**Background**

A builder of small machine tools floods the cutting zone with water-based coolant from a tank under each machine. It needs a vertical immersion coolant pump: an electric pump that hangs through the tank's lid, with its motor above the lid and its inlet in the liquid. The coolant carries grit and fine chips, and operators often let the tank run low.

**Goals**

- Deliver at least 40 l/min at 6 m head.
- Draw without priming at any liquid level from 40 to 220 mm below the lid. Survive running dry.
- Start against 1 N m of drag from settled chips, up to ten times an hour, and run continuously.
- Allow cleaning and taking up of wear with hand tools.

**Constraints**

- Supply: single phase, 60 Hz, 115 or 230 V, chosen at installation, through a 1/2-14 NPT entry. Metalwork is earthed. A stalled or overheated motor must disconnect itself.
- Lid: one round opening of 122 mm and four M6 bolts on a 140 mm circle. The tank floor is 320 mm below the lid.
- Above the lid: at most 280 mm high. Nothing beyond 125 mm from the opening's centre, except outlet and supply entry.
- Outlet: sideways, above the lid. Some machines bring a 3/4-14 NPT male pipe. Others have a 1/2-14 NPT female union, which must be met at least 150 mm from the opening's centre.
- Mass: at most 18 kg, for one fitter to lift.
- Coolant splashes the motor from all sides.
- Volume: 3,000 a year. Factory cost: at most 170 US dollars.

The designer's answer:

## What the duty asks

40 l/min at 6 m is 0.67 kg/s × 9.81 × 6 = 39 W in the liquid. A 186 W (1/4 hp) motor covers this even at 21% pump efficiency, which leaves room for open vanes and wear. A two-pole motor runs at about 3,450 rpm, so full-load torque is 186 / 361 rad/s = 0.52 N m. The chips ask for 1 N m at standstill, so starting, not running, decides the kind of motor.

The other cases are 1 bar in the casing, 100 N along the shaft, and 20 N sideways at the impeller.

## Keeping grit away from anything that rubs

| Choice | Taken | Alternative, and why it loses |
|---|---|---|
| Sealing | No shaft seal; bearings above the liquid | A seal or foot bush rubs in grit and fails when dry |
| Drive | Impeller on the motor's own shaft | A separate motor needs a coupling; 50 mm for it turns 251 mm above the lid into about 300, over the 280 limit |
| Impeller | Vanes and intakes on both sides | With one intake, 0.92 bar over a 34 mm eye pulls with about 84 N |
| Delivery | Riser inside one leg of a one-piece column | A separate pipe, legs and flange add joints to machine and seal, against the cost aim |
| Starting | Capacitor, cut out by a centrifugal switch | A permanent-capacitor motor typically starts at about half its running torque, here near 0.3 N m |

## A shaft with 280 mm of overhang

With no foot bearing, stiffness sizes the shaft. At 16 mm diameter and about 282 mm overhang, 20 N bends the end by 0.22 mm, and flexing between the bearings adds 0.05 mm. The impeller has 1 mm of radial room.

That is 74 N/mm. With 0.3 kg of impeller, shaft share and entrained liquid, √(74,000 / 0.3) gives 4,700 rpm. A 14 mm shaft, although 0.025 kg lighter in that sum, would fall to about 3,950 rpm, too near running speed.

A 6203 bearing below takes weight and thrust. A 6202 above floats, and a wave washer preloads both. The shaft passes the crown over the casing with 3.5 mm of clearance per side; the impeller's hub, which reaches into the same hole, has 1.5 mm. A slinger sits 29 mm above the highest liquid, and a 4 mm hole drains the motor's foot.

## The wet end

A 75 mm impeller has a tip speed of 13.5 m/s, and u²/2g gives 9.4 m at shut-off. Six vanes on each side run 0.4 mm from the walls. Shims of 0.25 mm between shaft end and hub set the impeller's height, and so how the clearance is shared between its two sides. Alone, they would close the gap on one side and open it on the other as the vanes wear. The casing cover therefore sits on two 0.5 mm shims of its own, cut to the whole joint face so that volute and riser stay closed. Taking out one of these and one hub shim lifts the cover by 0.5 mm and the impeller by 0.25 mm, so both gaps close by 0.25 mm. Two such steps take up 0.5 mm of wear on each side, so a new pump needs at least two hub shims; three are planned. Liquid enters through the cover and through a 7 mm slot under the crown.

The riser's bore is 20 mm square with rounded corners. The narrowest bore beyond the casing is the 14 mm nipple, where 40 l/min runs at 4.3 m/s. Machines with 3/4 pipe avoid it.

The foot fits a 119 mm circle lying 8 mm off the shaft's axis, so it is lowered off centre through the 122 mm opening. A 121 mm pilot then centres the flange.

## Starting and letting go

Two 8 g steel weights turn with the shaft. At 2,700 rpm each pulls outward with 0.0082 × 283² × 0.0216 = 14 N. Levers of 11.7 and 7.5 mm make that 22 N at each finger, or 44 N together. The spring pushes back with about 46 N and the switch leaf helps the weights with some 7 N, so the sleeve should drop between about 2,500 and 2,750 rpm, less friction; this is to be tested. Its 4 mm travel lets the contacts open.

The main winding is two coils, joined in series for 230 V or in parallel for 115 V. The start branch always lies across one coil. A protector laced to the end turns senses both heat and current.

The capacitor stands upright against the motor, under a cover that reaches 112 mm from the axis.

## What each piece is made of, at 3,000 a year

| Piece | Material | Process and what it asks |
|---|---|---|
| Column body | Cast iron | Sand cast with cores, turned, milled; 5 mm riser walls, draft, stock on seats |
| Casing cover | Cast iron | Sand cast, milled; flat wear face |
| Cover shim | Stainless steel 304 | Laser-cut from sheet; flat, without burrs |
| Impeller | Stainless steel 316 | Investment cast, turned; 2.5 mm vanes |
| Shaft | Steel C45 | Turned, ground; shoulders and lead-ins |
| Shell | Steel DC01 | Laser-cut flat, rolled, welded, bored |
| Rotor and stator cores | Electrical steel M400-50A | Stamped, stacked, ground |
| Rotor cage | Aluminium A380 | Die-cast through the core; closed slots |
| Windings | Copper winding | Wound, varnished |
| Liners, wedges, phase insulators | Polyester film | Die-cut, formed |
| Top shield with terminal box | Aluminium A380 | Die-cast, turned; even walls, draft |
| Governor base; sleeve | PA6-GF30; PBT-GF30 V0 | Injection moulded; draft, no undercuts |
| Weights; spring | Mild steel S235; spring steel | Cut from sheet; coiled |
| Switch board; leaf; terminals | Phenolic laminate; phosphor bronze; brass C260 | Cut from sheet; metal parts bent |
| Wear stud | PA6 | Turned, staked |
| Box lid; capacitor cover | Steel DC01 | Bent; drawn |
| Gaskets and pad; slinger | Foam; rubber NBR | Die-cut |
| Nameplate | Aluminium 5052-H32 | Cut and rolled |

The cost aim settles the column. One casting gives flange, legs, riser, casing and bearing hub, and the chamber and flange are turned in one chucking. The shield likewise combines bearing seat, switch bosses and terminal box.

Paint is kept off the mating faces and screw seats between shield, shell, column and casing cover, so that bare metal carries the earth. The earth screw sits in the shield, and painted joints could leave the pieces below it live after a fault. This costs masking and a rust protection that conducts.

Bearings, capacitor, protector, cord grip, grommets, fasteners, brass outlet adapter and nipple are bought.

## Assembly from the shaft outward

1. Shrink the rotor onto the shaft, press in the drive pin, press on the governor to a gauge, balance, and fit the bearings.
2. Lower the shaft into the column, threading on the slinger. Fit impeller, hub shims, screw, cover shims and casing cover from below.
3. Wind the stator, press it into the shell, and lower both over the rotor.
4. Plug in the switch under the shield, draw the leads out through the grommets, and fit the two through bolts.
5. Fit earth screw, cord grip, capacitor and cover, box lid and outlet adapter. Test insulation, rotation and flow.

## Check against the brief

| Target | Verdict |
|---|---|
| 40 l/min at 6 m | To be tested |
| Levels 40 to 220 mm below lid | Geometry met: upper intake starts 252 mm down; air drawn at low level to be tested |
| Running dry | Met by layout: nothing rubs in the liquid |
| 1 N m at start | To be tested; 1.3 N m estimated |
| Ten starts an hour, continuous running | To be tested, for contact wear and heating |
| Cleaning and wear | Met: four cover screws; cover and hub shims take up 0.5 mm of wear on each side |
| 115 or 230 V; 1/2 NPT entry | Met; leads are rejoined in the box |
| Earthed metalwork | Earth screw fitted, joints kept bare; continuity to be tested |
| Stall and heat cut-out | Fitted; trip to be tested |
| Lid opening, bolts, floor | Met: 119 mm foot, 7 mm holes on 140 mm, 282 mm deep. The foot has only 3 mm to spare in the opening, so the raw castings need a gauge |
| 280 mm above lid | Met: 251 mm |
| 125 mm from centre | Met: 112 mm |
| Outlet | Met: 3/4 NPT port; the 1/2 NPT nipple ends 189 mm out |
| 18 kg | Met: 15.3 kg |
| Splash | To be tested, above all at the capacitor cover, whose narrow brim presses on only part of its gasket's width; if it leaks, the brim must be widened to cover the gasket |
| 170 dollars at 3,000 a year | Not costed; castings, stator and bought parts must be priced before release |

Some weak spots remain:

- The first bending speed is only about 36% above running speed and needs a test. Should the shaft whirl, it and its lower bearing must grow.
- The 7 mm upper intake can clog with long chips. The thrust balance then suffers, so the lower bearing is loaded for 100 N. Flow with chips is to be tested; a slot that clogs needs a higher crown.
- The casing joint has no gasket; what leaks falls back into the tank.
- The cage uses ordinary die-casting alloy, which conducts less well than pure aluminium, so its bars are a generous 50 mm² each.
- The outlet pipe needs its own support; the buyer has yet to be asked whether the machines give it one.

design.py (build123d, millimetres) builds the pieces and their assembly, and ends with product, the parts list, where each made piece names the folder of its shop programs. Its other words: bodies: what moves as one, the first standing still; joins: how the copies of a body hold; joints: a tree, each at 0 in the pose drawn; flexible: thin and springy; stops: copies that meet at the end of a range; followers: pushed along until they touch; springs: their two ends; order: each copy with the way it comes from, and how far; show: about six seconds of the product at work; stands: false if it is held, hung or bolted down; mounted: what a wall, door or bench holds; set: formed after fitting; along: threaded on before the wire is fixed; flexes: a piece that bends as the hinge; in_place: wound, tied or threaded where it sits; yearly: how many are made in a year; spec: the ratings, loads, sizes and flows of such a product; harnesses: wires and cables with their ends, holds and runs, cut to length. Part 1 of 2:

FILE: design.py
import math

from build123d import *


EDGE = 0.5  # chamfer on the cut edges that a hand meets
# Foot of the column; heights are above the sole
COVER_T, COVER_HOLE, COUNTERSINK_D, CHAMBER_Z, CHAMBER_D = 5, 4.5, 9.2, 18, 77
COVER_SHIMS, COVER_SHIM_T = 2, 0.5  # one taken out together with one of the hub's closes both vane gaps by 0.25
JOINT_Z = COVER_T + COVER_SHIMS * COVER_SHIM_T
EYE_D = 34  # both intakes alike, so that the impeller's two sides hold the same pressure
VOLUTE = [(38, 10), (39, 90), (40.5, 180), (43.5, 260), (47.5, 345)]  # radius and angle from the tongue on
CASING_D, CASING_AT, ROOF_Z, FUNNEL_D = 93, (1.5, -2.5), 23, 58
LUGS, LUG_D = [(54, 36), (47, 110), (46.5, 219), (52.5, 337)], 14  # radius and angle
CROWN_D, CROWN_Z, CROWN_T, CROWN_HOLE, BRIDGE_W = 60, 30, 8, 23, 20
# Legs
RISER_W, RISER_R, RISER_X, RISER_FOOT_X, RISER_JOG, RISER_BEND = 30, 11, 38, 52, (43, 97), 100
LEG_R, LEG_W, LEG_T, RIB_X, RIB_T = 43, 34, 9, 23, 8
IRON_WALL = 5
# Head; the port stands high enough for its fitting to turn over the tank's lid
FLANGE_Z, FLANGE_T, FLANGE_D, HEAD_D = 282, 8, 155, 142
BRIM_Z = FLANGE_Z + FLANGE_T - 0.5  # the flange's top is drafted toward its rim
NOTCH_CIRCLE, NOTCH_W, NOTCH_Z, PAD_W, PAD_X, PORT_Z = 130, 22, 316, 37, 75, FLANGE_Z + 25
NPT_34, NPT_12, NPT_PITCH, NPT_GRIP = 26.67, 21.34, 1.814, 13  # 3/4-14 NPT and 1/2-14 NPT; their 1:16 taper is drawn parallel
PORT_THREAD, PORT_DRILL, PORT_DEPTH, PORT_CORE = 17, 23.6, 22, 19
MOUNT_CIRCLE, MOUNT_HOLE, BOLT_CIRCLE, BOLT_L, BOLT_SEAL_T = 140, 7, 127, 185, 1
PILOT_D, PILOT_Z = 121, FLANGE_Z - 4  # for a tank opening of 122, which the foot passes
HUB_Z, HUB_D, BOWL_D, BOWL_Z, LIP_HOLE = 276, 52, 128, FLANGE_Z + FLANGE_T, 18
DRAIN_D, DRAIN_AT, DRAIN_Z = 4, 112, BOWL_Z + 2.5
SPIGOT_D, SPIGOT_H = 138.95, 4
# Shell
SHELL_Z, SHELL_L, SHELL_D = 325, 174, 143
SHELL_T, SHELL_BORE, LEAD_HOLE, GROMMET_Z = 2.5, 139, 12.7, 470
PLATE_AT, PLATE_Z, PLATE_ARC, PLATE_H, PLATE_T, PLATE_RIVET, PLATE_RIVET_D = 95, 455, 48, 40, 0.5, 20, 2
# Top shield; heights are above the shell's upper end
SHIELD_Z = SHELL_Z + SHELL_L
RIM_H, DECK_H, BOX_W, BOX_H, BOX_X = 8, 11, 93, 34, -84
WALL, DRAFT, ROOM_D, PARTITION_X = 3, 2, 132, -33
POCKET_Z, POCKET_TOP, BOLT_SEAT_Z, BOARD_BOSS_Z = 14, 28, 3.5, -6
ENTRY_X, ENTRY_Y, ENTRY_Z, ENTRY_D, ENTRY_DEPTH = -61, 53, 14.5, 28, 19
GRIP_IN, GRIP_OUT, GRIP_SEAL, GRIP_CIRCLE, SUPPLY_WIRE = 9, 22, 8, 5.5, 3.5  # cord grip
LEADS_X, EARTH_X, EARTH_Y, EARTH_Z = -54, -74, -22, 26  # the motor's leads come up through the floor; the earth screw is at the mouth
LID_T, LID_LIP, LID_SCREWS = 1, 7.5, [(39, 23), (-39, 11)]
GASKET_T, LID_HOLE, LID_BOSS_D, LID_BOSS_H = 3, 3.4, 6, 2
LID_X = BOX_X - LID_BOSS_H
# Capacitor and its hood
HOOD_AT, HOOD_Z, HOOD_L, HOOD_W, HOOD_X, HOOD_END_R, HOOD_T = -104, 411, 142, 46, 112, 9, 1.2
HOOD_BRIM, HOOD_SCREW_Z, HOOD_TAB_W = 4, 79, 12
NUT_D, NUT_L, NUT_HEAD, HOOD_GAP = 6, 8.5, 9, 1  # rivet nuts M4; the hood seats on their heads, which set its gasket's squeeze
HOOD_SEAL_L, HOOD_SEAL_W, HOOD_SEAL_T = 2 * HOOD_SCREW_Z - NUT_HEAD, 6, 1.5
CAP_D, CAP_L, CAP_Z, CAP_TAB_Y, CAP_TAB_H, FOAM = 36.5, 86, 347, 6, 8, (4.2, 4, 8)
# Ball bearings 6203 and 6202: bore, inner ring, outside, width
LOWER, LOWER_Z, LOWER_SEAT, SEAT_LEAD = (17, 24.4, 40, 12), 287, 39.98, 1
UPPER, UPPER_Z = (15, 21.4, 35, 11), 514
# Stator and rotor
CORE_Z, CORE_L, STATOR_D, STATOR_BORE, AIR_GAP = 358, 50, 139.1, 70, 0.35
SLOTS, SLOT_MOUTH, SLOT_X, SLOT_CENTRE, SLOT_R = 24, 2.4, 36, 48, 4
LINER_T, CUFF, WEDGE_X, WEDGE_LAP = 0.25, 2.5, 38.5, 3
WEDGE_R = SLOT_R - LINER_T - (SLOT_CENTRE - WEDGE_X) * math.sin(math.pi / SLOTS)
POLE_AT = 90  # the main poles face the through bolts, whose ways so lie where the yoke carries least flux
MAIN_SLOTS, MAIN_ENDS = (2, 3, 4, 5, 18, 19, 20, 21), (45, 58, 24)  # end turns: inner and outer radius, height
START_SLOTS, START_ENDS = (0, 1, 10, 11, 12, 13, 22, 23), (37.5, MAIN_ENDS[0] - LINER_T, 20)
PROTECTOR, PROTECTOR_AT = (12, 30, 7), 60
ROTOR_D, ROTOR_BORE, ROTOR_STOCK = STATOR_BORE - 2 * AIR_GAP, 22, 0.15
BARS, BAR_ENDS, SKEW = 18, [(30.5, 6), (24.5, 3.8)], 15  # radius and width of a bar's round ends; bars and rings are sized for die-casting alloy
RING_D, RING_BORE, RING_H, BLADES, BLADE_CIRCLE = 68.5, 28, 8, 6, 54
# Impeller, with vanes on both sides of its web for the upper and the lower intake
IMPELLER_D, IMPELLER_BORE, IMPELLER_HUB, HUB_L, HUB_FLOOR, HUB_HOLE, WEB_T, VANE_GAP = 75, 12, 20, 21, 2.5, 5.5, 2, 0.4
VANES, VANE_T, VANE_LINE = 6, 2.5, [(15, 0), (27, -38), (40, -62)]
WEB_Z = (COVER_T + CHAMBER_Z - WEB_T) / 2
VANE_H = WEB_Z - COVER_T - VANE_GAP
SHIMS, SHIM_T = 3, 0.25  # two to six in a new pump, between the shaft's end and the hub's floor, set the vane gaps; two come out as the vanes wear
PIN_D, PIN_L, PIN_Z, DRIVE_SLOT, SLINGER, SLINGER_Z = 3, 16, 28.5, (3.2, 6), (34, 14.5, 3), HUB_Z - 5
# Start switch: the leaf runs along y, beside the shaft and under the terminal box
BOARD, BOARD_X, BOARD_SCREW_Y = (16, 116, 2.5), -27, 52
LEAF_X, LEAF_W, LEAF_T, LEAF_R, LEAF_ROOT, LEAF_RAMP, LEAF_FREE = -24, 12, 0.5, 1.5, 26, 45, 5
LEAF_STEP, KNEE_Y, KNEE_FREE = 4.4, -11, 5
RIVET_D, RIVET_Y, RIVET_PITCH, RIVET_EDGE, CONTACT_H = 3, 31, 8, 4.5, 1.8
BUTTON_Y, BUTTON_D, BUTTON_HEAD, BUTTON_H = -6, 3, 5, 2.5
TAB_W, TAB_T, TAB_X, TAB_H = 6.3, 0.8, 13, 12  # 6.3 x 0.8 quick-connect tab
BOARD_Z = SHIELD_Z + BOARD_BOSS_Z - BOARD[2]
LEAF_Z = BOARD_Z - LEAF_STEP
KNEE = math.degrees(math.atan((LEAF_STEP - 2 * CONTACT_H) / (RIVET_Y + KNEE_Y)))
# Governor; heights are above the underside of its base
GOVERNOR_D, BASE_BORE, BASE_HUB, BASE_H, PLASTIC = 56, 21, 28, 10, 2.5
FORK_GAP, FORK_H, PIVOT_X, PIVOT_Z, FINGER_X, FINGER_R, WEIGHT_T, SWING = 4.6, 36, 23, 29.5, 15.5, 2, 4, 30.5
SLEEVE_BORE, SLEEVE_D, SLEEVE_Z, SLEEVE_H, TONGUE = 20.3, 25, 26, 16.5, (18.5, 4, 3)
SHUT_OFF = 4  # lean of the sleeve's windows where the mould's halves shut on each other
SPRING_WIRE, SPRING_D, SPRING_COILS, SPRING_FREE = 1.6, 25, 3, 43  # it yields to the weights at 2,700 rpm
STROKE = SLEEVE_Z + SLEEVE_H - PLASTIC - FORK_H
GOVERNOR_Z = LEAF_Z - LEAF_T - BUTTON_H - SLEEVE_H - SLEEVE_Z
GOVERNOR_SET = 2  # the base is pressed along its knurl to a gauge, up to so far either way, which sets the switch
# Shaft: each step's diameter and upper end; its first critical speed in coolant is 4,700 rpm
SHAFT_Z, SHAFT_TAP = WEB_Z + HUB_FLOOR + SHIMS * SHIM_T, (5, 8.5, 4.2, 10)
STEPS = {
    "impeller": (11.98, WEB_Z + HUB_L + 1.5),
    "column": (16, LOWER_Z - 1),
    "lower bearing": (LOWER[0] + 0.01, LOWER_Z + LOWER[3]),
    "collar": (24, CORE_Z),
    "rotor": (ROTOR_BORE + 0.04, CORE_Z + CORE_L + 1),
    "governor": (BASE_BORE + 0.1, GOVERNOR_Z + BASE_H),  # knurled
    "sleeve": (20, UPPER_Z),
    "upper bearing": (UPPER[0] + 0.01, UPPER_Z + UPPER[3] + 1),
}
LEAD_IN = 0.4
# Blind tapped holes: thread, its depth, drill, its depth
TAP_M3, TAP_M4, TAP_BOLT = (3, 8, 2.5, 10), (4, 9, 3.3, 10.5), (5, 15, 4.2, 17)
# Outlet fitting; lengths are from the pad
FITTING_L, FITTING_D, FITTING_AF, FITTING_HEX, NIPPLE_L = 98, 31, 33, [(10, 10), (80, 9)], 28.6

UP = (Align.CENTER, Align.CENTER, Align.MIN)
DOWN, OUTWARD, LIDWARD, HALVES = Rot(180, 0, 0), Rot(0, 90, 0), Rot(0, -90, 0), (Rot(0, 0, 0), Rot(0, 0, 180))


def polar(radius, angle):
    return radius * math.cos(math.radians(angle)), radius * math.sin(math.radians(angle))


LUG_PLACES = [polar(*lug) for lug in LUGS]
MOUNT_PLACES = [polar(MOUNT_CIRCLE / 2, 45 + 90 * k) for k in range(4)]
BOLT_PLACES = [(0, side * BOLT_CIRCLE / 2) for side in (-1, 1)]
BOARD_PLACES = [(BOARD_X, side * BOARD_SCREW_Y) for side in (-1, 1)]
SLOT_TURNS = [Rot(0, 0, (k + 0.5) * 360 / SLOTS) for k in range(SLOTS)]
RIVET_ROW = [-RIVET_Y - RIVET_PITCH, -RIVET_Y, RIVET_Y, RIVET_Y + RIVET_PITCH]


def turned(*corners):
    """A solid of revolution about z from corners (radius, z) or (radius, z, fillet)."""
    with BuildPart() as part:
        with BuildSketch(Plane.XZ) as section:
            Polygon(*[corner[:2] for corner in corners], align=None)
            for r, z, *radius in corners:
                if radius:
                    fillet(section.vertices().sort_by_distance((r, z, 0))[0], radius[0])
        revolve(axis=Axis.Z)
    return part.part


def stepped(*steps, z=0, bore=0):
    """Cylinders (diameter, length), one on the other from z upward."""
    corners = [(bore / 2, z)]
    for d, length in steps:
        corners += [(d / 2, z), (d / 2, z + length)]
        z += length
    return turned(*corners, (bore / 2, z))


def tapped(d, thread, core, depth):
    """A blind tapped hole from z = 0 upward, ending in the drill's point."""
    return turned((0, 0), (d / 2, 0), (d / 2, thread), (core / 2, thread), (core / 2, depth), (0, depth + 0.3 * core))


def casing_outline():
    """The volute's outside, drawn out to the screw lugs."""
    with BuildSketch() as outline:
        with Locations(CASING_AT):
            Circle(CASING_D / 2)
        with Locations(*LUG_PLACES):
            Circle(LUG_D / 2)
        make_hull()
    return outline.sketch


def riser(inset, top):
    """The hollow leg, or with an inset its bore: it sweeps in from the volute and rises to the head."""
    with BuildPart() as part:
        with BuildLine(Plane.XZ):
            FilletPolyline((RISER_FOOT_X, COVER_T), (RISER_FOOT_X, RISER_JOG[0]), (RISER_X, RISER_JOG[1]), (RISER_X, top), radius=RISER_BEND)
        with BuildSketch(Plane.XY.offset(COVER_T)), Locations((RISER_FOOT_X, 0)):
            RectangleRounded(RISER_W - 2 * inset, RISER_W - 2 * inset, RISER_R - inset)
        sweep()
    return part.part


def body_outside():
    """Casing, legs, crown and head, without their hollows."""
    top, rim = SHELL_Z + SPIGOT_H, FLANGE_D / 2
    with BuildPart() as part:
        with BuildSketch(Plane.XY.offset(COVER_T)):
            add(casing_outline())
        extrude(amount=ROOF_Z - COVER_T)
        fillet(part.edges().group_by(Axis.Z)[-1], 4)
        with BuildSketch(Plane.XY.offset(COVER_T)) as leg:
            Circle(LEG_R)
            Polygon((LEG_T - LEG_R, 0), (LEG_T - LEG_R - 1, LEG_W / 2), (-LEG_R - 1, LEG_W / 2), (-LEG_R - 1, -LEG_W / 2), (LEG_T - LEG_R - 1, -LEG_W / 2), align=None, mode=Mode.INTERSECT)
            fillet([v for v in leg.vertices() if abs(v.Y) > 1], 2)
        extrude(amount=CROWN_Z + CROWN_T / 2 - COVER_T)
        with BuildSketch(Plane.XY.offset(CROWN_Z + CROWN_T / 2)) as ribbed:
            add(leg.sketch_local)
            SlotCenterPoint((LEG_T - LEG_R + 2, 0), (-RIB_X - RIB_T / 2, 0), RIB_T)
            fillet([ribbed.vertices().sort_by_distance((LEG_T - LEG_R, side * RIB_T / 2, 0))[0] for side in (-1, 1)], 3)
        extrude(amount=FLANGE_Z - CROWN_Z)
        add(riser(0, FLANGE_Z))
        # The crown spans the legs and screens the upper intake
        with BuildPart() as crown:
            with BuildSketch(Plane.XY.offset(CROWN_Z)) as plan:
                Circle(CROWN_D / 2)
                with Locations((4, 0)):
                    Rectangle(2 * LEG_R, BRIDGE_W)
                fillet(plan.vertices(), 4)
            extrude(amount=CROWN_T)
            fillet(crown.edges().filter_by(Plane.XY), 3)
        add(turned((0, HUB_Z), (PILOT_D / 2 - 1, PILOT_Z), (PILOT_D / 2, PILOT_Z + 1), (PILOT_D / 2, FLANGE_Z),
                   (rim - EDGE, FLANGE_Z), (rim, FLANGE_Z + EDGE), (rim, BRIM_Z - EDGE), (rim - EDGE, BRIM_Z),
                   (HEAD_D / 2, FLANGE_Z + FLANGE_T), (HEAD_D / 2, SHELL_Z), (SPIGOT_D / 2, SHELL_Z), (SPIGOT_D / 2, top - 0.5), (SPIGOT_D / 2 - 0.5, top), (0, top)))
        fillet(part.edges(Select.NEW), 1.8)
        with BuildPart() as pad:
            with Locations((PAD_X - 8, 0, FLANGE_Z + FLANGE_T / 2)):
                Box(16, PAD_W, SHELL_Z - FLANGE_Z - FLANGE_T / 2, align=UP)
            chamfer(pad.faces().sort_by(Axis.X)[-1].edges(), EDGE)
    return part.part


def waterway():
    """Volute, riser bore and the turn to the outlet"""
    bore = RISER_W - 2 * IRON_WALL
    with BuildPart() as part:
        with BuildSketch(Plane.XY.offset(COVER_T)):
            spiral = [polar(*point) for point in VOLUTE]
            with BuildLine():
                ThreePointArc(*spiral[:3])
                ThreePointArc(*spiral[2:])
                Polyline(spiral[-1], (RISER_FOOT_X, -bore / 4), (RISER_FOOT_X, spiral[0][1]), spiral[0])
            make_face()
        extrude(amount=CHAMBER_Z - COVER_T)
        add(riser(IRON_WALL, PORT_Z + bore / 2 + 1))
        fillet(part.edges().group_by(Axis.Z)[-1], 4)
        with Locations(Plane.YZ.offset(RISER_X) * Pos(0, PORT_Z)):
            Cylinder(PORT_CORE / 2, PAD_X - RISER_X, align=UP)
    return part.part


def bowl():
    """The head's hollow, round the bearing hub, the outlet, the notches and the bolts' bosses"""
    top = SHELL_Z + SPIGOT_H
    hub_top, boss = LOWER_Z + LOWER[3] + 1, NOTCH_W / 2 + IRON_WALL
    with BuildPart() as part:
        add(turned((0, hub_top), (HUB_D / 2, hub_top, 2), (HUB_D / 2 + 0.5, BOWL_Z, 3), (BOWL_D / 2 - 1, BOWL_Z, 3), (BOWL_D / 2, top), (0, top)))
        with PolarLocations(NOTCH_CIRCLE / 2, 4, 45):
            add(turned((0, FLANGE_Z), (boss + 1, FLANGE_Z), (boss, NOTCH_Z + IRON_WALL, 3), (0, NOTCH_Z + IRON_WALL)), mode=Mode.SUBTRACT)
        with Locations((0, 0, FLANGE_Z)), PolarLocations(BOLT_CIRCLE / 2, 2, 90):
            Cone(7.5, 6.5, top - FLANGE_Z + 1, align=UP, mode=Mode.SUBTRACT)
        with BuildSketch(Plane.YZ.offset(RISER_X - RISER_W / 2)):
            SlotCenterPoint((0, BOWL_Z), (0, PORT_Z), PAD_W)
        extrude(amount=PAD_X, mode=Mode.SUBTRACT)
        with Locations((0, 0, SHELL_Z + 1)), PolarLocations(SHELL_D / 2 - 4, 1, HOOD_AT):  # a gap in the spigot clears the hood's lower nut
            Box(10, 12, SPIGOT_H - 1, align=UP)
    return part.part


def notches():
    """Room for the heads of the mounting bolts."""
    with BuildPart() as part:
        with BuildSketch(Plane.XY.offset(FLANGE_Z + FLANGE_T)), PolarLocations(NOTCH_CIRCLE / 2 + 10, 4, 45):
            SlotCenterToCenter(20, NOTCH_W)
        extrude(amount=NOTCH_Z - FLANGE_Z - FLANGE_T)
    return part.part


def upper_intake():
    """The funnel through the casing's roof."""
    return turned((0, CHAMBER_Z - 3), (EYE_D / 2, CHAMBER_Z - 3), (EYE_D / 2, CHAMBER_Z + 2.5), (FUNNEL_D / 2, ROOF_Z), (0, ROOF_Z))


def make_column_body():
    with BuildPart() as part:
        add(body_outside())
        for hollow in (waterway(), bowl(), notches(), upper_intake()):
            add(hollow, mode=Mode.SUBTRACT)
        # The joint face is milled back for the cover's shims
        add(stepped((FLANGE_D, JOINT_Z), (CHAMBER_D, CHAMBER_Z - JOINT_Z), (CROWN_HOLE, CROWN_Z)), mode=Mode.SUBTRACT)
        # Housing seat 6203, N7, relieved under the inner ring
        add(stepped((LIP_HOLE, LOWER_Z - HUB_Z - 1), (LOWER_SEAT - 6, 1), (LOWER_SEAT, LOWER[3]), z=HUB_Z), mode=Mode.SUBTRACT)
        with Locations((0, 0, LOWER_Z + LOWER[3])):
            Cone(LOWER_SEAT / 2, LOWER_SEAT / 2 + SEAT_LEAD, SEAT_LEAD, align=UP, mode=Mode.SUBTRACT)
        with Locations(Rot(0, 0, DRAIN_AT) * Pos(HEAD_D / 2, 0, DRAIN_Z) * OUTWARD):  # drains the motor
            Hole(DRAIN_D / 2, 12)
        with Locations((PAD_X, 0, BRIM_Z)):  # the flange is flat before the pad
            Box(FLANGE_T, FLANGE_D, FLANGE_T, align=(Align.MIN, Align.CENTER, Align.MIN), mode=Mode.SUBTRACT)
        with Locations(Pos(PAD_X, 0, PORT_Z) * Rot(0, -90, 0)):  # 3/4 NPT port
            add(tapped(NPT_34, PORT_THREAD, PORT_DRILL, PORT_DEPTH), mode=Mode.SUBTRACT)
        with Locations(*MOUNT_PLACES):
            add(stepped((MOUNT_HOLE, FLANGE_T + 1), z=FLANGE_Z), mode=Mode.SUBTRACT)
        with Locations(*[Pos(x, y, JOINT_Z) for x, y in LUG_PLACES]):
            add(tapped(*TAP_M4), mode=Mode.SUBTRACT)
        with Locations(*[Pos(x, y, SHELL_Z + SPIGOT_H) * DOWN for x, y in BOLT_PLACES]):
            add(tapped(*TAP_BOLT), mode=Mode.SUBTRACT)
    return part.part


def cover_outline():
    with BuildSketch() as outline:
        add(casing_outline())
        with Locations((RISER_FOOT_X, 0)):
            RectangleRounded(RISER_W, RISER_W, RISER_R)
    return outline.sketch


def make_casing_cover():
    with BuildPart() as part:
        extrude(cover_outline(), COVER_T)
        add(turned((0, 0), (EYE_D / 2 + 2, 0), (EYE_D / 2, 2), (EYE_D / 2, COVER_T), (0, COVER_T)), mode=Mode.SUBTRACT)  # lower intake
        with Locations(*[Pos(x, y) * DOWN for x, y in LUG_PLACES]):
            CounterSinkHole(COVER_HOLE / 2, COUNTERSINK_D / 2, counter_sink_angle=90)
    return part.part


def make_cover_shim():
    """It fills the whole joint face, so that volute and riser stay closed."""
    with BuildPart() as part:
        extrude(cover_outline(), COVER_SHIM_T)
        add(Pos(0, 0, -COVER_T - 1) * waterway(), mode=Mode.SUBTRACT)
        Hole(CHAMBER_D / 2)
        with Locations(*LUG_PLACES):
            Hole(COVER_HOLE / 2)
    return part.part


def impeller_casting(stock=0):
    """Web, hub and backward-curved vanes; it turns anticlockwise seen from above"""
    with BuildPart() as part:
        with BuildSketch(mode=Mode.PRIVATE) as vane:
            with BuildLine(mode=Mode.PRIVATE) as line:
                ThreePointArc(*[polar(*point) for point in VANE_LINE])
            SlotArc(line.edge(), VANE_T)
        with BuildSketch(Plane.XY.offset(WEB_T / 2)):
            with PolarLocations(0, VANES):
                add(vane.sketch)
            Circle(IMPELLER_D / 2 + stock, mode=Mode.INTERSECT)
        extrude(amount=WEB_T / 2 + VANE_H + stock, both=True)
        Cylinder(IMPELLER_D / 2 + stock, WEB_T, align=UP)
        add(stepped((IMPELLER_HUB, HUB_L + 2 * stock), z=-stock))
        fillet([e for e in part.edges().filter_by(GeomType.CIRCLE) if e.is_closed and abs(e.center().Z - WEB_T) < 0.01], 2)
    return part.part


def make_impeller():
    with BuildPart() as part:
        add(impeller_casting())
        with Locations((0, 0, HUB_L)):
            CounterBoreHole(HUB_HOLE / 2, IMPELLER_BORE / 2, HUB_L - HUB_FLOOR)
        with Locations((0, 0, HUB_L - DRIVE_SLOT[1])):
            Box(DRIVE_SLOT[0], 2 * IMPELLER_HUB, DRIVE_SLOT[1], align=UP, mode=Mode.SUBTRACT)
    return part.part


def shaft_outline(stock):
    """Corners (radius, z) from the lower end, each step with its lead-in."""
    corners, last, out, z = [], 0, 0, 0
    for name, (d, top) in {**STEPS, "end": (0, 0)}.items():
        r, lead = d / 2 + stock.get(name, 0), LEAD_IN + stock.get(name, 0)
        corners += [(last, z), (r - lead, z), (r, z + lead)] if r > last else [(last, z - out), (last - out, z), (r, z)]
        last, out, z = r, lead, top - SHAFT_Z
    return corners


def make_shaft():
    with BuildPart() as part:
        add(turned(*shaft_outline({})))
        add(tapped(*SHAFT_TAP), mode=Mode.SUBTRACT)
        with Locations(Plane.XZ * Pos(0, PIN_Z - SHAFT_Z)):
            Hole(PIN_D / 2)
    return part.part


def make_slinger():
    return stepped((SLINGER[0], SLINGER[2]), bore=SLINGER[1])


SHELL_SEATS = (CORE_Z + CORE_L - SHELL_Z, SPIGOT_H + 1)  # bored depth from each end
SHELL_HOLES = [(LEAD_HOLE, HOOD_AT, GROMMET_Z), *[(NUT_D, HOOD_AT, HOOD_Z + side * HOOD_SCREW_Z) for side in (-1, 1)],
               *[(PLATE_RIVET_D + 0.1, PLATE_AT + side * PLATE_RIVET, PLATE_Z) for side in (-1, 1)]]  # diameter, angle, height


def make_shell():
    with BuildPart() as part:
        add(stepped((SHELL_D, SHELL_L), bore=SHELL_D - 2 * SHELL_T))
        chamfer(part.edges().filter_by(GeomType.CIRCLE).group_by(SortBy.RADIUS)[-1], EDGE)
        for end, depth in zip((Location(), Pos(0, 0, SHELL_L) * DOWN), SHELL_SEATS):
            add(end * turned((0, 0), (SHELL_BORE / 2 + 0.5, 0), (SHELL_BORE / 2, 0.5), (SHELL_BORE / 2, depth), (0, depth)), mode=Mode.SUBTRACT)
        for d, angle, z in SHELL_HOLES:
            with Locations(Rot(0, 0, angle) * Pos(SHELL_D / 2, 0, z - SHELL_Z) * Rot(0, 90, 0)):
                Hole(d / 2, 5)
    return part.part


def make_nameplate():
    with BuildPart() as part:
        with BuildSketch(Plane.XZ.rotated((0, 0, -PLATE_ARC / 2))), Locations(((SHELL_D + PLATE_T) / 2, 0)):
            Rectangle(PLATE_T, PLATE_H)
        revolve(axis=Axis.Z, revolution_arc=PLATE_ARC)
        with Locations(*[Rot(0, 0, side * PLATE_RIVET) * Pos(SHELL_D / 2, 0) * Rot(0, 90, 0) for side in (-1, 1)]):
            Hole(PLATE_RIVET_D / 2 + 0.1, 5)
    return part.part


def slot(inset=0):
    """A round-bottomed stator slot along x, between teeth of even width."""
    r, lean = SLOT_R - inset, 180 / SLOTS
    dx, y = polar(r, 90 + lean)
    x = SLOT_CENTRE + dx
    neck = y - (x - SLOT_X) * math.tan(math.radians(lean))
    with BuildSketch() as shape:
        with BuildLine():
            Polyline((x, y), (SLOT_X, neck), (SLOT_X, -neck), (x, -y))
            ThreePointArc((x, -y), (SLOT_CENTRE + r, 0), (x, y))
        make_face()
    return shape.sketch


def make_stator_core(stock=0):
    with BuildPart() as part:
        with BuildSketch():
            Circle(STATOR_D / 2 + stock)
            Circle(STATOR_BORE / 2 - stock, mode=Mode.SUBTRACT)
            with Locations(*SLOT_TURNS):
                add(slot(), mode=Mode.SUBTRACT)
                with Locations((SLOT_X, 0)):
                    Rectangle(4, SLOT_MOUTH, mode=Mode.SUBTRACT)
            with PolarLocations(BOLT_CIRCLE / 2 + 5, 2, 90):  # ways for the through bolts
                SlotCenterToCenter(10, 6, mode=Mode.SUBTRACT)
        extrude(amount=CORE_L)
    return part.part


def make_slot_liner():
    with BuildPart() as part:
        with BuildSketch(Plane.XY.offset(-CUFF)):
            add(slot())
            add(slot(LINER_T), mode=Mode.SUBTRACT)
        extrude(amount=CORE_L + 2 * CUFF)
    return part.part


def pear(*ends):
    """Two round ends (x, diameter), the outer first, joined by their tangents."""
    (far, wide), (near, narrow) = ends
    angle = 90 + math.degrees(math.asin((wide - narrow) / 2 / (far - near)))
    a, b = [Vector(x, 0) + polar(d / 2, angle) for x, d in ends]
    with BuildSketch() as shape:
        with BuildLine():
            ThreePointArc(a, (far + wide / 2, 0), (a.X, -a.Y))
            Line((a.X, -a.Y), (b.X, -b.Y))
            ThreePointArc((b.X, -b.Y), (near - narrow / 2, 0), b)
            Line(b, a)
        make_face()
    return shape.sketch


def wedged_slot(inset):
    """The room inside a liner, from the wedge's back on."""
    return pear((SLOT_CENTRE, 2 * (SLOT_R - LINER_T - inset)), (WEDGE_X, 2 * (WEDGE_R - inset)))


def wedge_section():
    """A channel of film that shuts the slot's mouth and laps inside the liner's legs."""
    with BuildSketch() as section:
        add(wedged_slot(0))
        add(wedged_slot(LINER_T), mode=Mode.SUBTRACT)
        Rectangle(2 * (WEDGE_X + WEDGE_LAP), 4 * SLOT_R, mode=Mode.INTERSECT)
    return section.sketch


def make_slot_wedge():
    with BuildPart() as part:
        with BuildSketch(Plane.XY.offset(-CUFF)):
            add(wedge_section())
        extrude(amount=CORE_L + 2 * CUFF)
    return part.part


def make_phase_insulator():
    """A band of film between the end turns of the main and the start winding."""
    return stepped((2 * MAIN_ENDS[0], START_ENDS[2] - CUFF), bore=2 * START_ENDS[1])


def winding(slots, ends, arc):
    """The room that a coil fills: its sides in the slots and its end turns, about the middle of the core."""
    inner, outer, height = ends
    clear = CUFF + 1
    with BuildPart() as part:
        with BuildSketch() as sides, Locations(*[SLOT_TURNS[k] for k in slots]):
            add(wedged_slot(0))
            add(wedge_section(), mode=Mode.SUBTRACT)
        extrude(amount=CORE_L / 2 + CUFF, both=True)
        with BuildSketch():
            add(sides.sketch)
            Circle(outer - 0.2, mode=Mode.INTERSECT)
            Circle(inner + 0.2, mode=Mode.SUBTRACT)
        extrude(amount=(CORE_L + height) / 2, both=True)
        with BuildSketch(Plane.XZ.rotated((0, 0, -arc / 2))), Locations(((inner + outer) / 2, 0)), GridLocations(0, CORE_L + clear + height, 1, 2):
            RectangleRounded(outer - inner, height - clear, 3)
        revolve(axis=Axis.Z, revolution_arc=arc)
    return part.part


def make_main_coil():
    return winding(MAIN_SLOTS, MAIN_ENDS, 176)


def make_start_winding():
    return winding(START_SLOTS, START_ENDS, 360)


def rotor_bars():
    """The cage's bars, skewed by one stator slot."""
    bar = Solid.extrude_linear_with_rotation(pear(*BAR_ENDS).face(), (0, 0, 0), (0, 0, CORE_L), SKEW)
    return [Rot(0, 0, k * 360 / BARS) * bar for k in range(BARS)]


def make_rotor_core(stock=0):
    with BuildPart() as part:
        add(stepped((ROTOR_D + 2 * stock, CORE_L), bore=ROTOR_BORE - 2 * stock))
        add(rotor_bars(), mode=Mode.SUBTRACT)
    return part.part


def make_rotor_cage():
    with BuildPart() as part:
        add(turned((RING_BORE / 2, 0), (RING_BORE / 2 + 0.5, -RING_H, 1), (RING_D / 2 - 0.15, -RING_H, 1), (RING_D / 2, 0)))
        with BuildSketch(Plane.XY.offset(-RING_H)), PolarLocations(BLADE_CIRCLE / 2, BLADES):  # blades stir the air over the end turns
            SlotOverall(10, 3)
        extrude(amount=-10, taper=DRAFT)
        mirror(about=Plane.XY.offset(CORE_L / 2))
        add(rotor_bars())
    return part.part


def governor_base_moulding(stock=0):
    with BuildPart() as part:
        add(turned((BASE_BORE / 2 - 2 * stock, 0), (GOVERNOR_D / 2 + 1, 0), (GOVERNOR_D / 2 + 0.9, PLASTIC), (BASE_HUB / 2 + 0.1, PLASTIC, 1), (BASE_HUB / 2, BASE_H), (BASE_BORE / 2 - stock, BASE_H)))
        inner, outer = SLEEVE_D / 2 + 1, GOVERNOR_D / 2
        with BuildSketch(Plane.XY.offset(PLASTIC)), GridLocations(inner + outer, FORK_GAP + 3, 2, 2):
            Rectangle(outer - inner, 3)
        extrude(amount=FORK_H - PLASTIC, taper=0.6)
        with BuildSketch(Plane.XY.offset(PLASTIC)), GridLocations(2 * inner, FORK_GAP + 3, 2, 2):  # webs tie the forks to the hub
            Rectangle(4, 2.6)
        extrude(amount=BASE_H - PLASTIC - 0.5, taper=0.6)
    return part.part


def make_governor_base():
    with BuildPart() as part:
        add(governor_base_moulding())
        with Locations(*[Plane.XZ * Pos(side * PIVOT_X, PIVOT_Z) for side in (-1, 1)]):
            Hole(PIN_D / 2 - 0.025)
    return part.part


def sleeve_windows():
    """Openings in the disc over the tongues, through which the mould forms them."""
    with BuildPart() as part:
        with BuildSketch(Plane.XY.offset(TONGUE[2])):
            Rectangle(2 * TONGUE[0] + 1, TONGUE[1] + 1)
        extrude(amount=SLEEVE_H - TONGUE[2], taper=-SHUT_OFF)
        with BuildSketch(Plane.XY.offset(TONGUE[2])):  # the tube stands between them
            Rectangle(SLEEVE_D - 0.8, SLEEVE_D)
        extrude(amount=SLEEVE_H - TONGUE[2], taper=1, mode=Mode.SUBTRACT)
    return part.part


def make_governor_sleeve():
    disc = SLEEVE_H - PLASTIC
    with BuildPart() as part:
        add(turned((SLEEVE_BORE / 2 + 0.15, 0), (SLEEVE_D / 2, 0), (SLEEVE_D / 2 + 0.15, disc, 0.6), (GOVERNOR_D / 2, disc), (GOVERNOR_D / 2 - 0.1, SLEEVE_H, 0.5), (SLEEVE_BORE / 2, SLEEVE_H)))
        # The tongues run in the base's forks and take the weights' fingers
        with BuildSketch(), PolarLocations(TONGUE[0], 2):
            Rectangle(TONGUE[0] - SLEEVE_D / 2 + 1, TONGUE[1], align=(Align.MAX, Align.CENTER))
        extrude(amount=TONGUE[2], taper=-1)
        add(sleeve_windows(), mode=Mode.SUBTRACT)
    return part.part


def make_governor_weight():
    """A bell crank about its pivot: the bob hangs down, the finger points at the shaft."""
    tip = (FINGER_X - PIVOT_X, SLEEVE_Z + TONGUE[2] + FINGER_R - PIVOT_Z)
    heel = BASE_HUB / 2 - PIVOT_X + 0.05  # at rest it lies on the hub and takes the spring's force off the switch
    with BuildPart() as part:
        with BuildSketch() as outline:
            Polygon((4, 4.5), (tip[0], tip[1] + 1.5), (tip[0], tip[1] - 1), (-3.5, tip[1] - 1), (-3.5, -12), (heel, -17), (heel, -24), (4, -24), align=None)
            fillet([v for v in outline.vertices() if v.X > 0 or v.Y < -1], 2.5)
            with Locations(tip):
                Circle(FINGER_R)
            Circle(PIN_D / 2 + 0.05, mode=Mode.SUBTRACT)
        extrude(amount=WEIGHT_T)
    return part.part


def make_governor_spring():
    return stepped((SPRING_D, SLEEVE_Z - BASE_H), bore=SPRING_D - 2 * SPRING_WIRE)


def make_switch_board():
    with BuildPart() as part:
        with BuildSketch():
            RectangleRounded(*BOARD[:2], 4)
            with GridLocations(0, 2 * BOARD_SCREW_Y, 1, 2):
                Circle(2.25, mode=Mode.SUBTRACT)
            with Locations(*[(LEAF_X - BOARD_X, y) for y in RIVET_ROW]):
                Circle(RIVET_D / 2 + 0.05, mode=Mode.SUBTRACT)
        extrude(amount=BOARD[2])
    return part.part


def make_switch_leaf():
    """As the sleeve holds it shut, with 4 N on the contacts and 1.3 of overtravel at the stud. Free, its root and knee are bent further, and the contacts stand 3 apart."""
    foot, (run, rise) = LEAF_ROOT - LEAF_STEP / math.tan(math.radians(LEAF_RAMP)), polar(RIVET_Y + KNEE_Y + RIVET_EDGE, KNEE)
    with BuildPart() as part:
        with BuildSketch(Plane.YZ * Pos(0, -LEAF_T / 2)):
            with BuildLine():
                FilletPolyline((RIVET_ROW[3] + RIVET_EDGE, 0), (LEAF_ROOT, 0), (foot, -LEAF_STEP), (KNEE_Y, -LEAF_STEP), (KNEE_Y - run, rise - LEAF_STEP), radius=LEAF_R + LEAF_T / 2)
            trace(line_width=LEAF_T)
        extrude(amount=LEAF_W / 2, both=True)
        with Locations(*[(0, y) for y in RIVET_ROW[1:]]):
            Hole(RIVET_D / 2 + 0.05)
        with Locations((0, BUTTON_Y)):
            Hole(BUTTON_D / 2 + 0.05)
    return part.part


def make_wear_stud():
    """Its head rides on the governor's sleeve; its tail is upset over the leaf."""
    return stepped((BUTTON_HEAD, BUTTON_H), (BUTTON_D + 0.1, LEAF_T), (BUTTON_D + 1.2, 0.6), z=-BUTTON_H)


def make_switch_terminal():
    with BuildPart() as part:
        with BuildSketch(Plane.XZ):
            with BuildLine():
                FilletPolyline((0, TAB_T / 2), (TAB_X, TAB_T / 2), (TAB_X, -TAB_H), radius=1.5 * TAB_T)
            trace(line_width=TAB_T)
        extrude(amount=TAB_W / 2, both=True)
        with BuildSketch():
            SlotCenterToCenter(RIVET_PITCH, 2 * RIVET_EDGE, rotation=90)
        extrude(amount=TAB_T)
        with GridLocations(0, RIVET_PITCH, 1, 2):
            Hole(RIVET_D / 2 + 0.05)
    return part.part


def dome(inset, end, height, taper, edge):
    """The round-ended box on the shield, or with an inset the room under it."""
    r = BOX_W / 2 - inset
    with BuildPart() as part:
        with BuildSketch() as plan:
            Circle(r)
            split(bisect_by=Plane.YZ)
            Rectangle(-end, 2 * r, align=(Align.MAX, Align.CENTER))
            fillet(plan.vertices().group_by(Axis.X)[0], edge + 2)
        extrude(amount=height, taper=taper)
        fillet(part.edges().group_by(Axis.Z)[-1], edge)
    return part.part


def terminal_room():
    """The terminal box's inside, with a ridge along each side wall for a lid screw and one along the roof for the earth screw"""
    with BuildPart() as part:
        with BuildSketch(Plane.YZ.offset(BOX_X)), Locations((0, BOX_H / 2)):
            RectangleRounded(BOX_W - 2 * WALL, BOX_H - 2 * WALL + 1, 3)
        extrude(amount=PARTITION_X - BOX_X, taper=1.3)
        with BuildSketch(Plane.YZ.offset(BOX_X)):
            for y, z in LID_SCREWS:
                SlotCenterPoint((math.copysign(BOX_W / 2, y), z), (y, z), LID_BOSS_D + 0.4)
        extrude(amount=PARTITION_X - BOX_X, taper=-0.7, mode=Mode.SUBTRACT)
        with BuildSketch(Plane.YZ.offset(EARTH_X)):
            SlotCenterPoint((EARTH_Y, BOX_H), (EARTH_Y, EARTH_Z), 8)
        extrude(amount=PARTITION_X - EARTH_X, taper=-1, mode=Mode.SUBTRACT)
    return part.part


def shield_casting():
    with BuildPart() as part:
        add(turned((0, 0), (SHELL_D / 2, 0), (SHELL_D / 2 - 0.3, RIM_H, 4), (BOX_W / 2 - 5, DECK_H), (0, DECK_H)))
        add(dome(0, BOX_X - 10, BOX_H, 1, 4))
        fillet([e for e in part.edges(Select.NEW) if e.center().Z > 1], 2.5)
        split(bisect_by=Plane.YZ.offset(BOX_X))
        with BuildSketch(Plane.XZ.offset(-ENTRY_Y)), Locations((ENTRY_X, ENTRY_Z)):  # conduit hub
            Circle(ENTRY_D / 2)
        extrude(amount=ENTRY_Y - BOX_W / 2 + WALL, taper=-DRAFT)
        add(turned((0, -SPIGOT_H), (SPIGOT_D / 2 - 0.5, -SPIGOT_H), (SPIGOT_D / 2, 0.5 - SPIGOT_H), (SPIGOT_D / 2, 0), (0, 0)))
        # The motor side: hollow, but for the box's floor, the bearing hub, ribs and bosses
        with BuildPart(mode=Mode.SUBTRACT):
            add(turned((0, -SPIGOT_H), (ROOM_D / 2 + 0.5, -SPIGOT_H), (ROOM_D / 2, RIM_H - WALL, 2), (BOX_W / 2 - 8, DECK_H - WALL), (0, DECK_H - WALL)))
            with BuildSketch(), Locations((PARTITION_X + WALL - 1, 0)):
                Rectangle(-BOX_X, BOX_W - 1, align=(Align.MAX, Align.CENTER))
            extrude(amount=DECK_H, taper=-3, mode=Mode.SUBTRACT)
            add(dome(WALL - 0.5, PARTITION_X + WALL - 0.5, BOX_H - WALL, DRAFT, 1.5))
        hub, roof = UPPER[2] / 2 + WALL, BOX_H - 1
        add(turned((UPPER[2] / 2, POCKET_Z), (hub, POCKET_Z), (hub + 0.8, roof), (UPPER[2] / 2 - 4.5, roof), (UPPER[2] / 2 - 4, POCKET_TOP), (UPPER[2] / 2, POCKET_TOP)))  # housing seat 6202, H7
        with BuildSketch(Plane.XY.offset(POCKET_Z + 4)), PolarLocations(hub - 1, 3, -90, 270):
            Rectangle(BOX_W / 2 - hub - 1.5, 2, align=(Align.MIN, Align.CENTER))
        extrude(amount=BOX_H - WALL - POCKET_Z - 4, taper=-DRAFT)
        with Locations(*[(x, y, BOARD_BOSS_Z) for x, y in BOARD_PLACES]):
            Cone(4, 4.6, RIM_H - BOARD_BOSS_Z, align=UP)
        with PolarLocations(BOLT_CIRCLE / 2, 2, 90):  # wells for the through bolts' heads
            add(turned((0, 0.5), (6.6, 0.5), (7, RIM_H - 1.5), (0, RIM_H - 1.5)))
            add(turned((0, BOLT_SEAT_Z), (4.6, BOLT_SEAT_Z), (5.1, DECK_H), (0, DECK_H)), mode=Mode.SUBTRACT)
        add(terminal_room(), mode=Mode.SUBTRACT)
        with BuildSketch(Plane.YZ.offset(BOX_X)), Locations(*LID_SCREWS):  # the lid seats on these, which set the gasket's squeeze
            Circle(LID_BOSS_D / 2)
        extrude(amount=-LID_BOSS_H, taper=DRAFT)
    return part.part


def make_top_shield():
    with BuildPart() as part:
        add(shield_casting())
        with Locations(*BOLT_PLACES):
            Hole(2.75)
        with Locations(*[(x, y, BOARD_BOSS_Z) for x, y in BOARD_PLACES]):
            add(tapped(*TAP_M4), mode=Mode.SUBTRACT)
        with Locations(*[Plane.YZ.offset(LID_X) * Pos(y, z) for y, z in LID_SCREWS]):
            add(tapped(*TAP_M3), mode=Mode.SUBTRACT)
        with Locations(Plane.YZ.offset(EARTH_X) * Pos(EARTH_Y, EARTH_Z)):
            add(tapped(*TAP_M4), mode=Mode.SUBTRACT)
        with Locations(Plane.XZ.offset(-ENTRY_Y) * Pos(ENTRY_X, ENTRY_Z)):
            Hole(NPT_12 / 2, ENTRY_DEPTH)
        with Locations((LEADS_X, 0)):
            Hole(LEAD_HOLE / 2, 2 * WALL)
        with Locations((0, 0, POCKET_Z)):
            Cone(UPPER[2] / 2 + SEAT_LEAD, UPPER[2] / 2, SEAT_LEAD, align=UP, mode=Mode.SUBTRACT)
    return part.part


def make_box_lid():
    """Its inside face is z = 0, and a lip folds round each side of the box."""
    half = BOX_W / 2 + 0.3 + LID_T / 2
    with BuildPart() as part:
        with BuildSketch(Plane.XZ * Pos(0, -LID_T / 2)):
            with BuildLine():
                FilletPolyline((-half, LID_LIP), (-half, 0), (half, 0), (half, LID_LIP), radius=1.5 * LID_T)
            trace(line_width=LID_T)
        extrude(amount=BOX_H, dir=(0, 1, 0))
        with Locations(*LID_SCREWS):
            Hole(LID_HOLE / 2)
    return part.part


def make_lid_gasket():
    with BuildPart() as part:
        with BuildSketch():
            with Locations((0, BOX_H / 2)):
                RectangleRounded(BOX_W - 1.5, BOX_H, 3)
            with Locations(*LID_SCREWS):
                Circle(LID_BOSS_D / 2, mode=Mode.SUBTRACT)
        extrude(amount=GASKET_T)
    return part.part


def hood_form(inset):
    """The capacitor cover's outside, or with an inset its inside, standing on the shell's curve."""
    with BuildPart() as part:
        with BuildSketch():
            SlotCenterPoint((SHELL_D / 4, 0), (HOOD_X - HOOD_W / 2, 0), HOOD_W - 2 * inset)
        extrude(amount=HOOD_L / 2 - inset, both=True)
        fillet(part.edges().filter_by(Plane.XY), HOOD_END_R - inset)
        Cylinder(SHELL_D / 2 + HOOD_GAP + HOOD_T - inset, 2 * HOOD_L, rotation=(0, 0, 180))
        fillet(part.edges(Select.NEW), 3 + inset)
    return part.part


def make_capacitor_cover():
    with BuildPart() as part:
        add(hood_form(0))
        with BuildSketch(Plane.YZ) as trim:
            RectangleRounded(HOOD_W + 2 * HOOD_BRIM, HOOD_L + 2 * HOOD_BRIM, HOOD_END_R + HOOD_BRIM)
            SlotCenterToCenter(2 * HOOD_SCREW_Z, HOOD_TAB_W, rotation=90)
            fillet([v for v in trim.vertices() if abs(v.X) < HOOD_TAB_W and abs(v.Y) < HOOD_SCREW_Z - 1], 2)
        extrude(amount=HOOD_X + 1, mode=Mode.INTERSECT)
        add(hood_form(HOOD_T), mode=Mode.SUBTRACT)
        with Locations(Plane.YZ.offset(SHELL_D / 2)), GridLocations(0, 2 * HOOD_SCREW_Z, 1, 2):
            Hole(2.25, 5)
    return part.part


def make_hood_gasket():
    """A self-adhesive frame of sponge on the shell, under the cover's brim"""
    with BuildPart() as patch:
        with BuildSketch(Plane.YZ):
            RectangleRounded(HOOD_W + 2 * HOOD_BRIM, HOOD_SEAL_L, HOOD_END_R + HOOD_BRIM)
            offset(amount=-HOOD_SEAL_W, mode=Mode.SUBTRACT)
        extrude(amount=HOOD_X)
        Cylinder(SHELL_D / 2, 2 * HOOD_L, rotation=(0, 0, 180), mode=Mode.INTERSECT)
    return thicken(patch.faces().sort_by(lambda face: face.bounding_box().min.X)[-1], HOOD_SEAL_T)


def make_capacitor_pad():
    """A foam cradle: the cover squeezes the can into its back, between two ears."""
    back, ear, width = FOAM
    with BuildPart() as part:
        with BuildSketch() as outline:
            Rectangle(CAP_L + 2 * ear, back + ear, align=(Align.CENTER, Align.MIN))
            with Locations((0, back)):
                Rectangle(CAP_L, ear, align=(Align.CENTER, Align.MIN), mode=Mode.SUBTRACT)
            fillet(outline.vertices(), 1)
        extrude(amount=width)
    return part.part


# Bought parts


def make_screw(kind, d, length):
    """ISO 4762 socket and ISO 4017 hexagon in M5; ISO 10642 countersunk in M4; ISO 7045 pan in M3 and M4."""
    with BuildPart() as part:
        add(stepped((d, length), z=-length))
        if kind == "hexagon":
            with BuildSketch():
                RegularPolygon(4, 6, major_radius=False)
            extrude(amount=3.5)
        elif kind == "pan":
            r, head = {3: (2.8, 2.4), 4: (4, 3.1)}[d]
            add(turned((0, 0), (r, 0), (r, head, 0.55 * head), (0, head)))
            with Locations((0, 0, 0.4 * head)), PolarLocations(0, 2, 0, 180):
                Box(d, d / 4, head, align=UP, mode=Mode.SUBTRACT)
        else:
            add(stepped((8.5, 5)) if kind == "socket" else turned((0, -2.48), (2, -2.48), (4.48, 0), (0, 0)))
            with BuildSketch(part.faces().sort_by(Axis.Z)[-1]):
                RegularPolygon(2 if kind == "socket" else 1.25, 6, major_radius=False)
            extrude(amount=-2.2, mode=Mode.SUBTRACT)
    return part.part


def make_inner_ring(bore, ring, outside, width):
    with BuildPart() as part:
        add(stepped((ring, width), bore=bore))
        chamfer(part.edges().filter_by(GeomType.CIRCLE).group_by(SortBy.RADIUS)[0], 0.5)
        with Locations((0, 0, width / 2)):
            Torus((bore + outside) / 4, width / 4 + 0.05, mode=Mode.SUBTRACT)
    return part.part


def make_outer_ring(bore, ring, outside, width):
    """With the row of balls, which runs in the inner ring's groove."""
    with BuildPart() as part:
        add(stepped((outside, width), bore=ring + 0.5))
        chamfer(part.edges().filter_by(GeomType.CIRCLE).group_by(SortBy.RADIUS)[-1], 0.3)
        with Locations((0, 0, width / 2)):
            Torus((bore + outside) / 4, width / 4)
    return part.part


def make_wave_washer():
    """Three waves of 0.4 strip, drawn 0.2 into the bearing that they preload."""
    rise = (SHIELD_Z + POCKET_TOP - UPPER_Z - UPPER[3] + 0.2 - 0.4) / 2
    rims = [Edge.make_spline([(*polar(r, a), rise * (math.cos(math.radians(3 * a)) - 1)) for a in range(0, 360, 15)], periodic=True) for r in (14, 17)]
    return Solid.extrude(Face.make_surface_from_curves(*rims), (0, 0, -0.4))


def make_rivet(d, grip):
    r, rim, head = d / 2, 0.875 * d, 0.6 * d
    return turned((0, head), (r, head, 0.8 * d), (rim, 0), (r, 0), (r, -grip), (rim, -grip), (r, -grip - head, 0.8 * d), (0, -grip - head))


def make_grommet(wall, bore):
    return stepped((16, 1.5), (LEAD_HOLE, wall), (LEAD_HOLE + 1.5, 1.5), z=-1.5, bore=bore)


def make_capacitor():
    with BuildPart() as part:
        add(turned((0, 0), (CAP_D / 2, 0, 2), (CAP_D / 2, CAP_L, 1), (0, CAP_L)))
        with Locations((0, 0, CAP_L)), GridLocations(0, 2 * CAP_TAB_Y, 1, 2):
            Box(TAB_W, TAB_T, CAP_TAB_H, align=UP)
    return part.part


def make_cord_grip():
    """The hub's face is z = 0; the cap nut squeezes a seal that has a hole for each wire."""
    with BuildPart() as part:
        add(turned((0, -GRIP_IN), (NPT_12 / 2, -GRIP_IN), (NPT_12 / 2, GRIP_OUT, 4), (0, GRIP_OUT)))
        for z, length in ((2, 4), (9, 8)):
            with BuildSketch(Plane.XY.offset(z)):
                RegularPolygon(12, 6, major_radius=False)
            extrude(amount=length)
        add(stepped((15, GRIP_IN + GRIP_OUT - GRIP_SEAL), z=-GRIP_IN), mode=Mode.SUBTRACT)
        with PolarLocations(GRIP_CIRCLE / 2, 3, -90):
            Hole(SUPPLY_WIRE / 2)
    return part.part


def make_outlet_fitting():
    (first, _), (second, width) = FITTING_HEX
    with BuildPart() as part:
        add(turned((8, -NPT_GRIP), (NPT_34 / 2, -NPT_GRIP), (NPT_34 / 2, first), (FITTING_D / 2, first), (FITTING_D / 2, second + width), (FITTING_D / 2 - 2, FITTING_L, 2),
                   (NPT_12 / 2, FITTING_L), (NPT_12 / 2, FITTING_L - NPT_GRIP - 3), (8, FITTING_L - NPT_GRIP - 3)))
        for z, length in FITTING_HEX:
            with BuildSketch(Plane.XY.offset(z)) as flats:
                RegularPolygon(FITTING_AF / 2, 6, major_radius=False, rotation=30)
                fillet(flats.vertices(), 3)
                Circle(FITTING_D / 2 - 2, mode=Mode.SUBTRACT)
            extrude(amount=length)
    return part.part

CAP_X = HOOD_X - HOOD_T - CAP_D / 2
ON_HOOD, ON_SHIELD, ON_GOVERNOR = Rot(0, 0, HOOD_AT), Pos(0, 0, SHIELD_Z), Pos(0, 0, GOVERNOR_Z)
ON_PROTECTOR = Rot(0, 0, PROTECTOR_AT) * Pos((MAIN_ENDS[0] + MAIN_ENDS[1]) / 2, 0, CORE_Z + CORE_L + MAIN_ENDS[2] + PROTECTOR[2] / 2)
ON_POLES, ON_ENTRY = Pos(0, 0, CORE_Z) * Rot(0, 0, POLE_AT), ON_SHIELD * Pos(ENTRY_X, ENTRY_Y, ENTRY_Z) * Rot(-90, 0, 0)
HOOD_TAB_X = SHELL_D / 2 + HOOD_GAP + HOOD_T
RING_T, LOCK_T = 0.8, 0.5  # the earth lead's ring and a lock washer

if __name__ == "__main__":
    liner, wedge, coil, weight, terminal = make_slot_liner(), make_slot_wedge(), make_main_coil(), make_governor_weight(), make_switch_terminal()
    screw, lock_washer = make_screw("pan", 4, 10), stepped((8, LOCK_T), bore=4.3)
    rivet_nut = stepped((NUT_HEAD, HOOD_GAP - 0.1), (NUT_D, SHELL_T + 0.1), (NUT_D + 2, 1), (NUT_D, NUT_L - SHELL_T - 1.1), z=0.1 - HOOD_GAP, bore=4)
    assembly = Compound(children=[
        Location() * make_column_body(),  # Column body-1
        Location() * make_casing_cover(),  # Casing cover-1
        *[Pos(0, 0, COVER_T + k * COVER_SHIM_T) * make_cover_shim() for k in range(COVER_SHIMS)],  # Cover shim
        *[Pos(x, y, 0.1) * DOWN * make_screw("countersunk", 4, 12) for x, y in LUG_PLACES],  # Cover screw
        Pos(0, 0, SHAFT_Z) * make_shaft(),  # Shaft-1
        Pos(0, 0, WEB_Z) * make_impeller(),  # Impeller-1
        *[Pos(0, 0, WEB_Z + HUB_FLOOR + k * SHIM_T) * stepped((10, SHIM_T), bore=5.1) for k in range(SHIMS)],  # Shim
        Pos(0, PIN_L / 2, PIN_Z) * Rot(90, 0, 0) * stepped((PIN_D + 0.08, PIN_L)),  # Drive pin-1
        Pos(0, 0, WEB_Z - 0.6) * stepped((10, 0.6), bore=5.3),  # Impeller lock washer-1
        Pos(0, 0, WEB_Z - 0.6) * DOWN * make_screw("hexagon", 5, 10),  # Impeller screw-1
        Pos(0, 0, SLINGER_Z) * make_slinger(),  # Slinger-1
        Pos(0, 0, LOWER_Z) * make_inner_ring(*LOWER),  # Lower bearing inner ring-1
        Pos(0, 0, LOWER_Z) * make_outer_ring(*LOWER),  # Lower bearing outer ring-1
        Pos(0, 0, UPPER_Z) * make_inner_ring(*UPPER),  # Upper bearing inner ring-1
        Pos(0, 0, UPPER_Z) * make_outer_ring(*UPPER),  # Upper bearing outer ring-1
        Pos(0, 0, SHIELD_Z + POCKET_TOP) * make_wave_washer(),  # Wave washer-1
        Pos(0, 0, CORE_Z) * make_rotor_core(),  # Rotor core-1
        Pos(0, 0, CORE_Z) * make_rotor_cage(),  # Rotor cage-1
        Pos(0, 0, SHELL_Z) * make_shell(),  # Shell-1
        Pos(0, 0, CORE_Z) * make_stator_core(),  # Stator core-1
        *[ON_POLES * turn * liner for turn in SLOT_TURNS],  # Slot liner
        *[ON_POLES * turn * wedge for turn in SLOT_TURNS],  # Slot wedge
        *[ON_POLES * turn * Pos(0, 0, CORE_L / 2) * coil for turn in HALVES],  # Main coil
        *[ON_POLES * Pos(0, 0, z) * make_phase_insulator() for z in (-START_ENDS[2], CORE_L + CUFF)],  # Phase insulator
        ON_POLES * Pos(0, 0, CORE_L / 2) * make_start_winding(),  # Start winding-1
        ON_PROTECTOR * Box(*PROTECTOR),  # Thermal protector-1
        ON_GOVERNOR * make_governor_base(),  # Governor base-1
        ON_GOVERNOR * Pos(0, 0, BASE_H) * make_governor_spring(),  # Governor spring-1
        ON_GOVERNOR * Pos(0, 0, SLEEVE_Z) * make_governor_sleeve(),  # Governor sleeve-1
        *[ON_GOVERNOR * turn * Pos(PIVOT_X, WEIGHT_T / 2, PIVOT_Z) * Rot(90, 0, 0) * weight for turn in HALVES],  # Governor weight
        *[ON_GOVERNOR * turn * Pos(PIVOT_X, 5, PIVOT_Z) * Rot(90, 0, 0) * stepped((PIN_D + 0.05, 2.4), (PIN_D, 7.6)) for turn in HALVES],  # Pivot pin
        ON_SHIELD * make_top_shield(),  # Top shield-1
        *[Pos(x, y, SHIELD_Z + BOLT_SEAT_Z) * stepped((9, BOLT_SEAL_T), bore=5.2) for x, y in BOLT_PLACES],  # Sealing washer
        *[Pos(x, y, SHIELD_Z + BOLT_SEAT_Z + BOLT_SEAL_T) * make_screw("socket", 5, BOLT_L) for x, y in BOLT_PLACES],  # Through bolt
        Pos(BOARD_X, 0, BOARD_Z) * make_switch_board(),  # Switch board-1
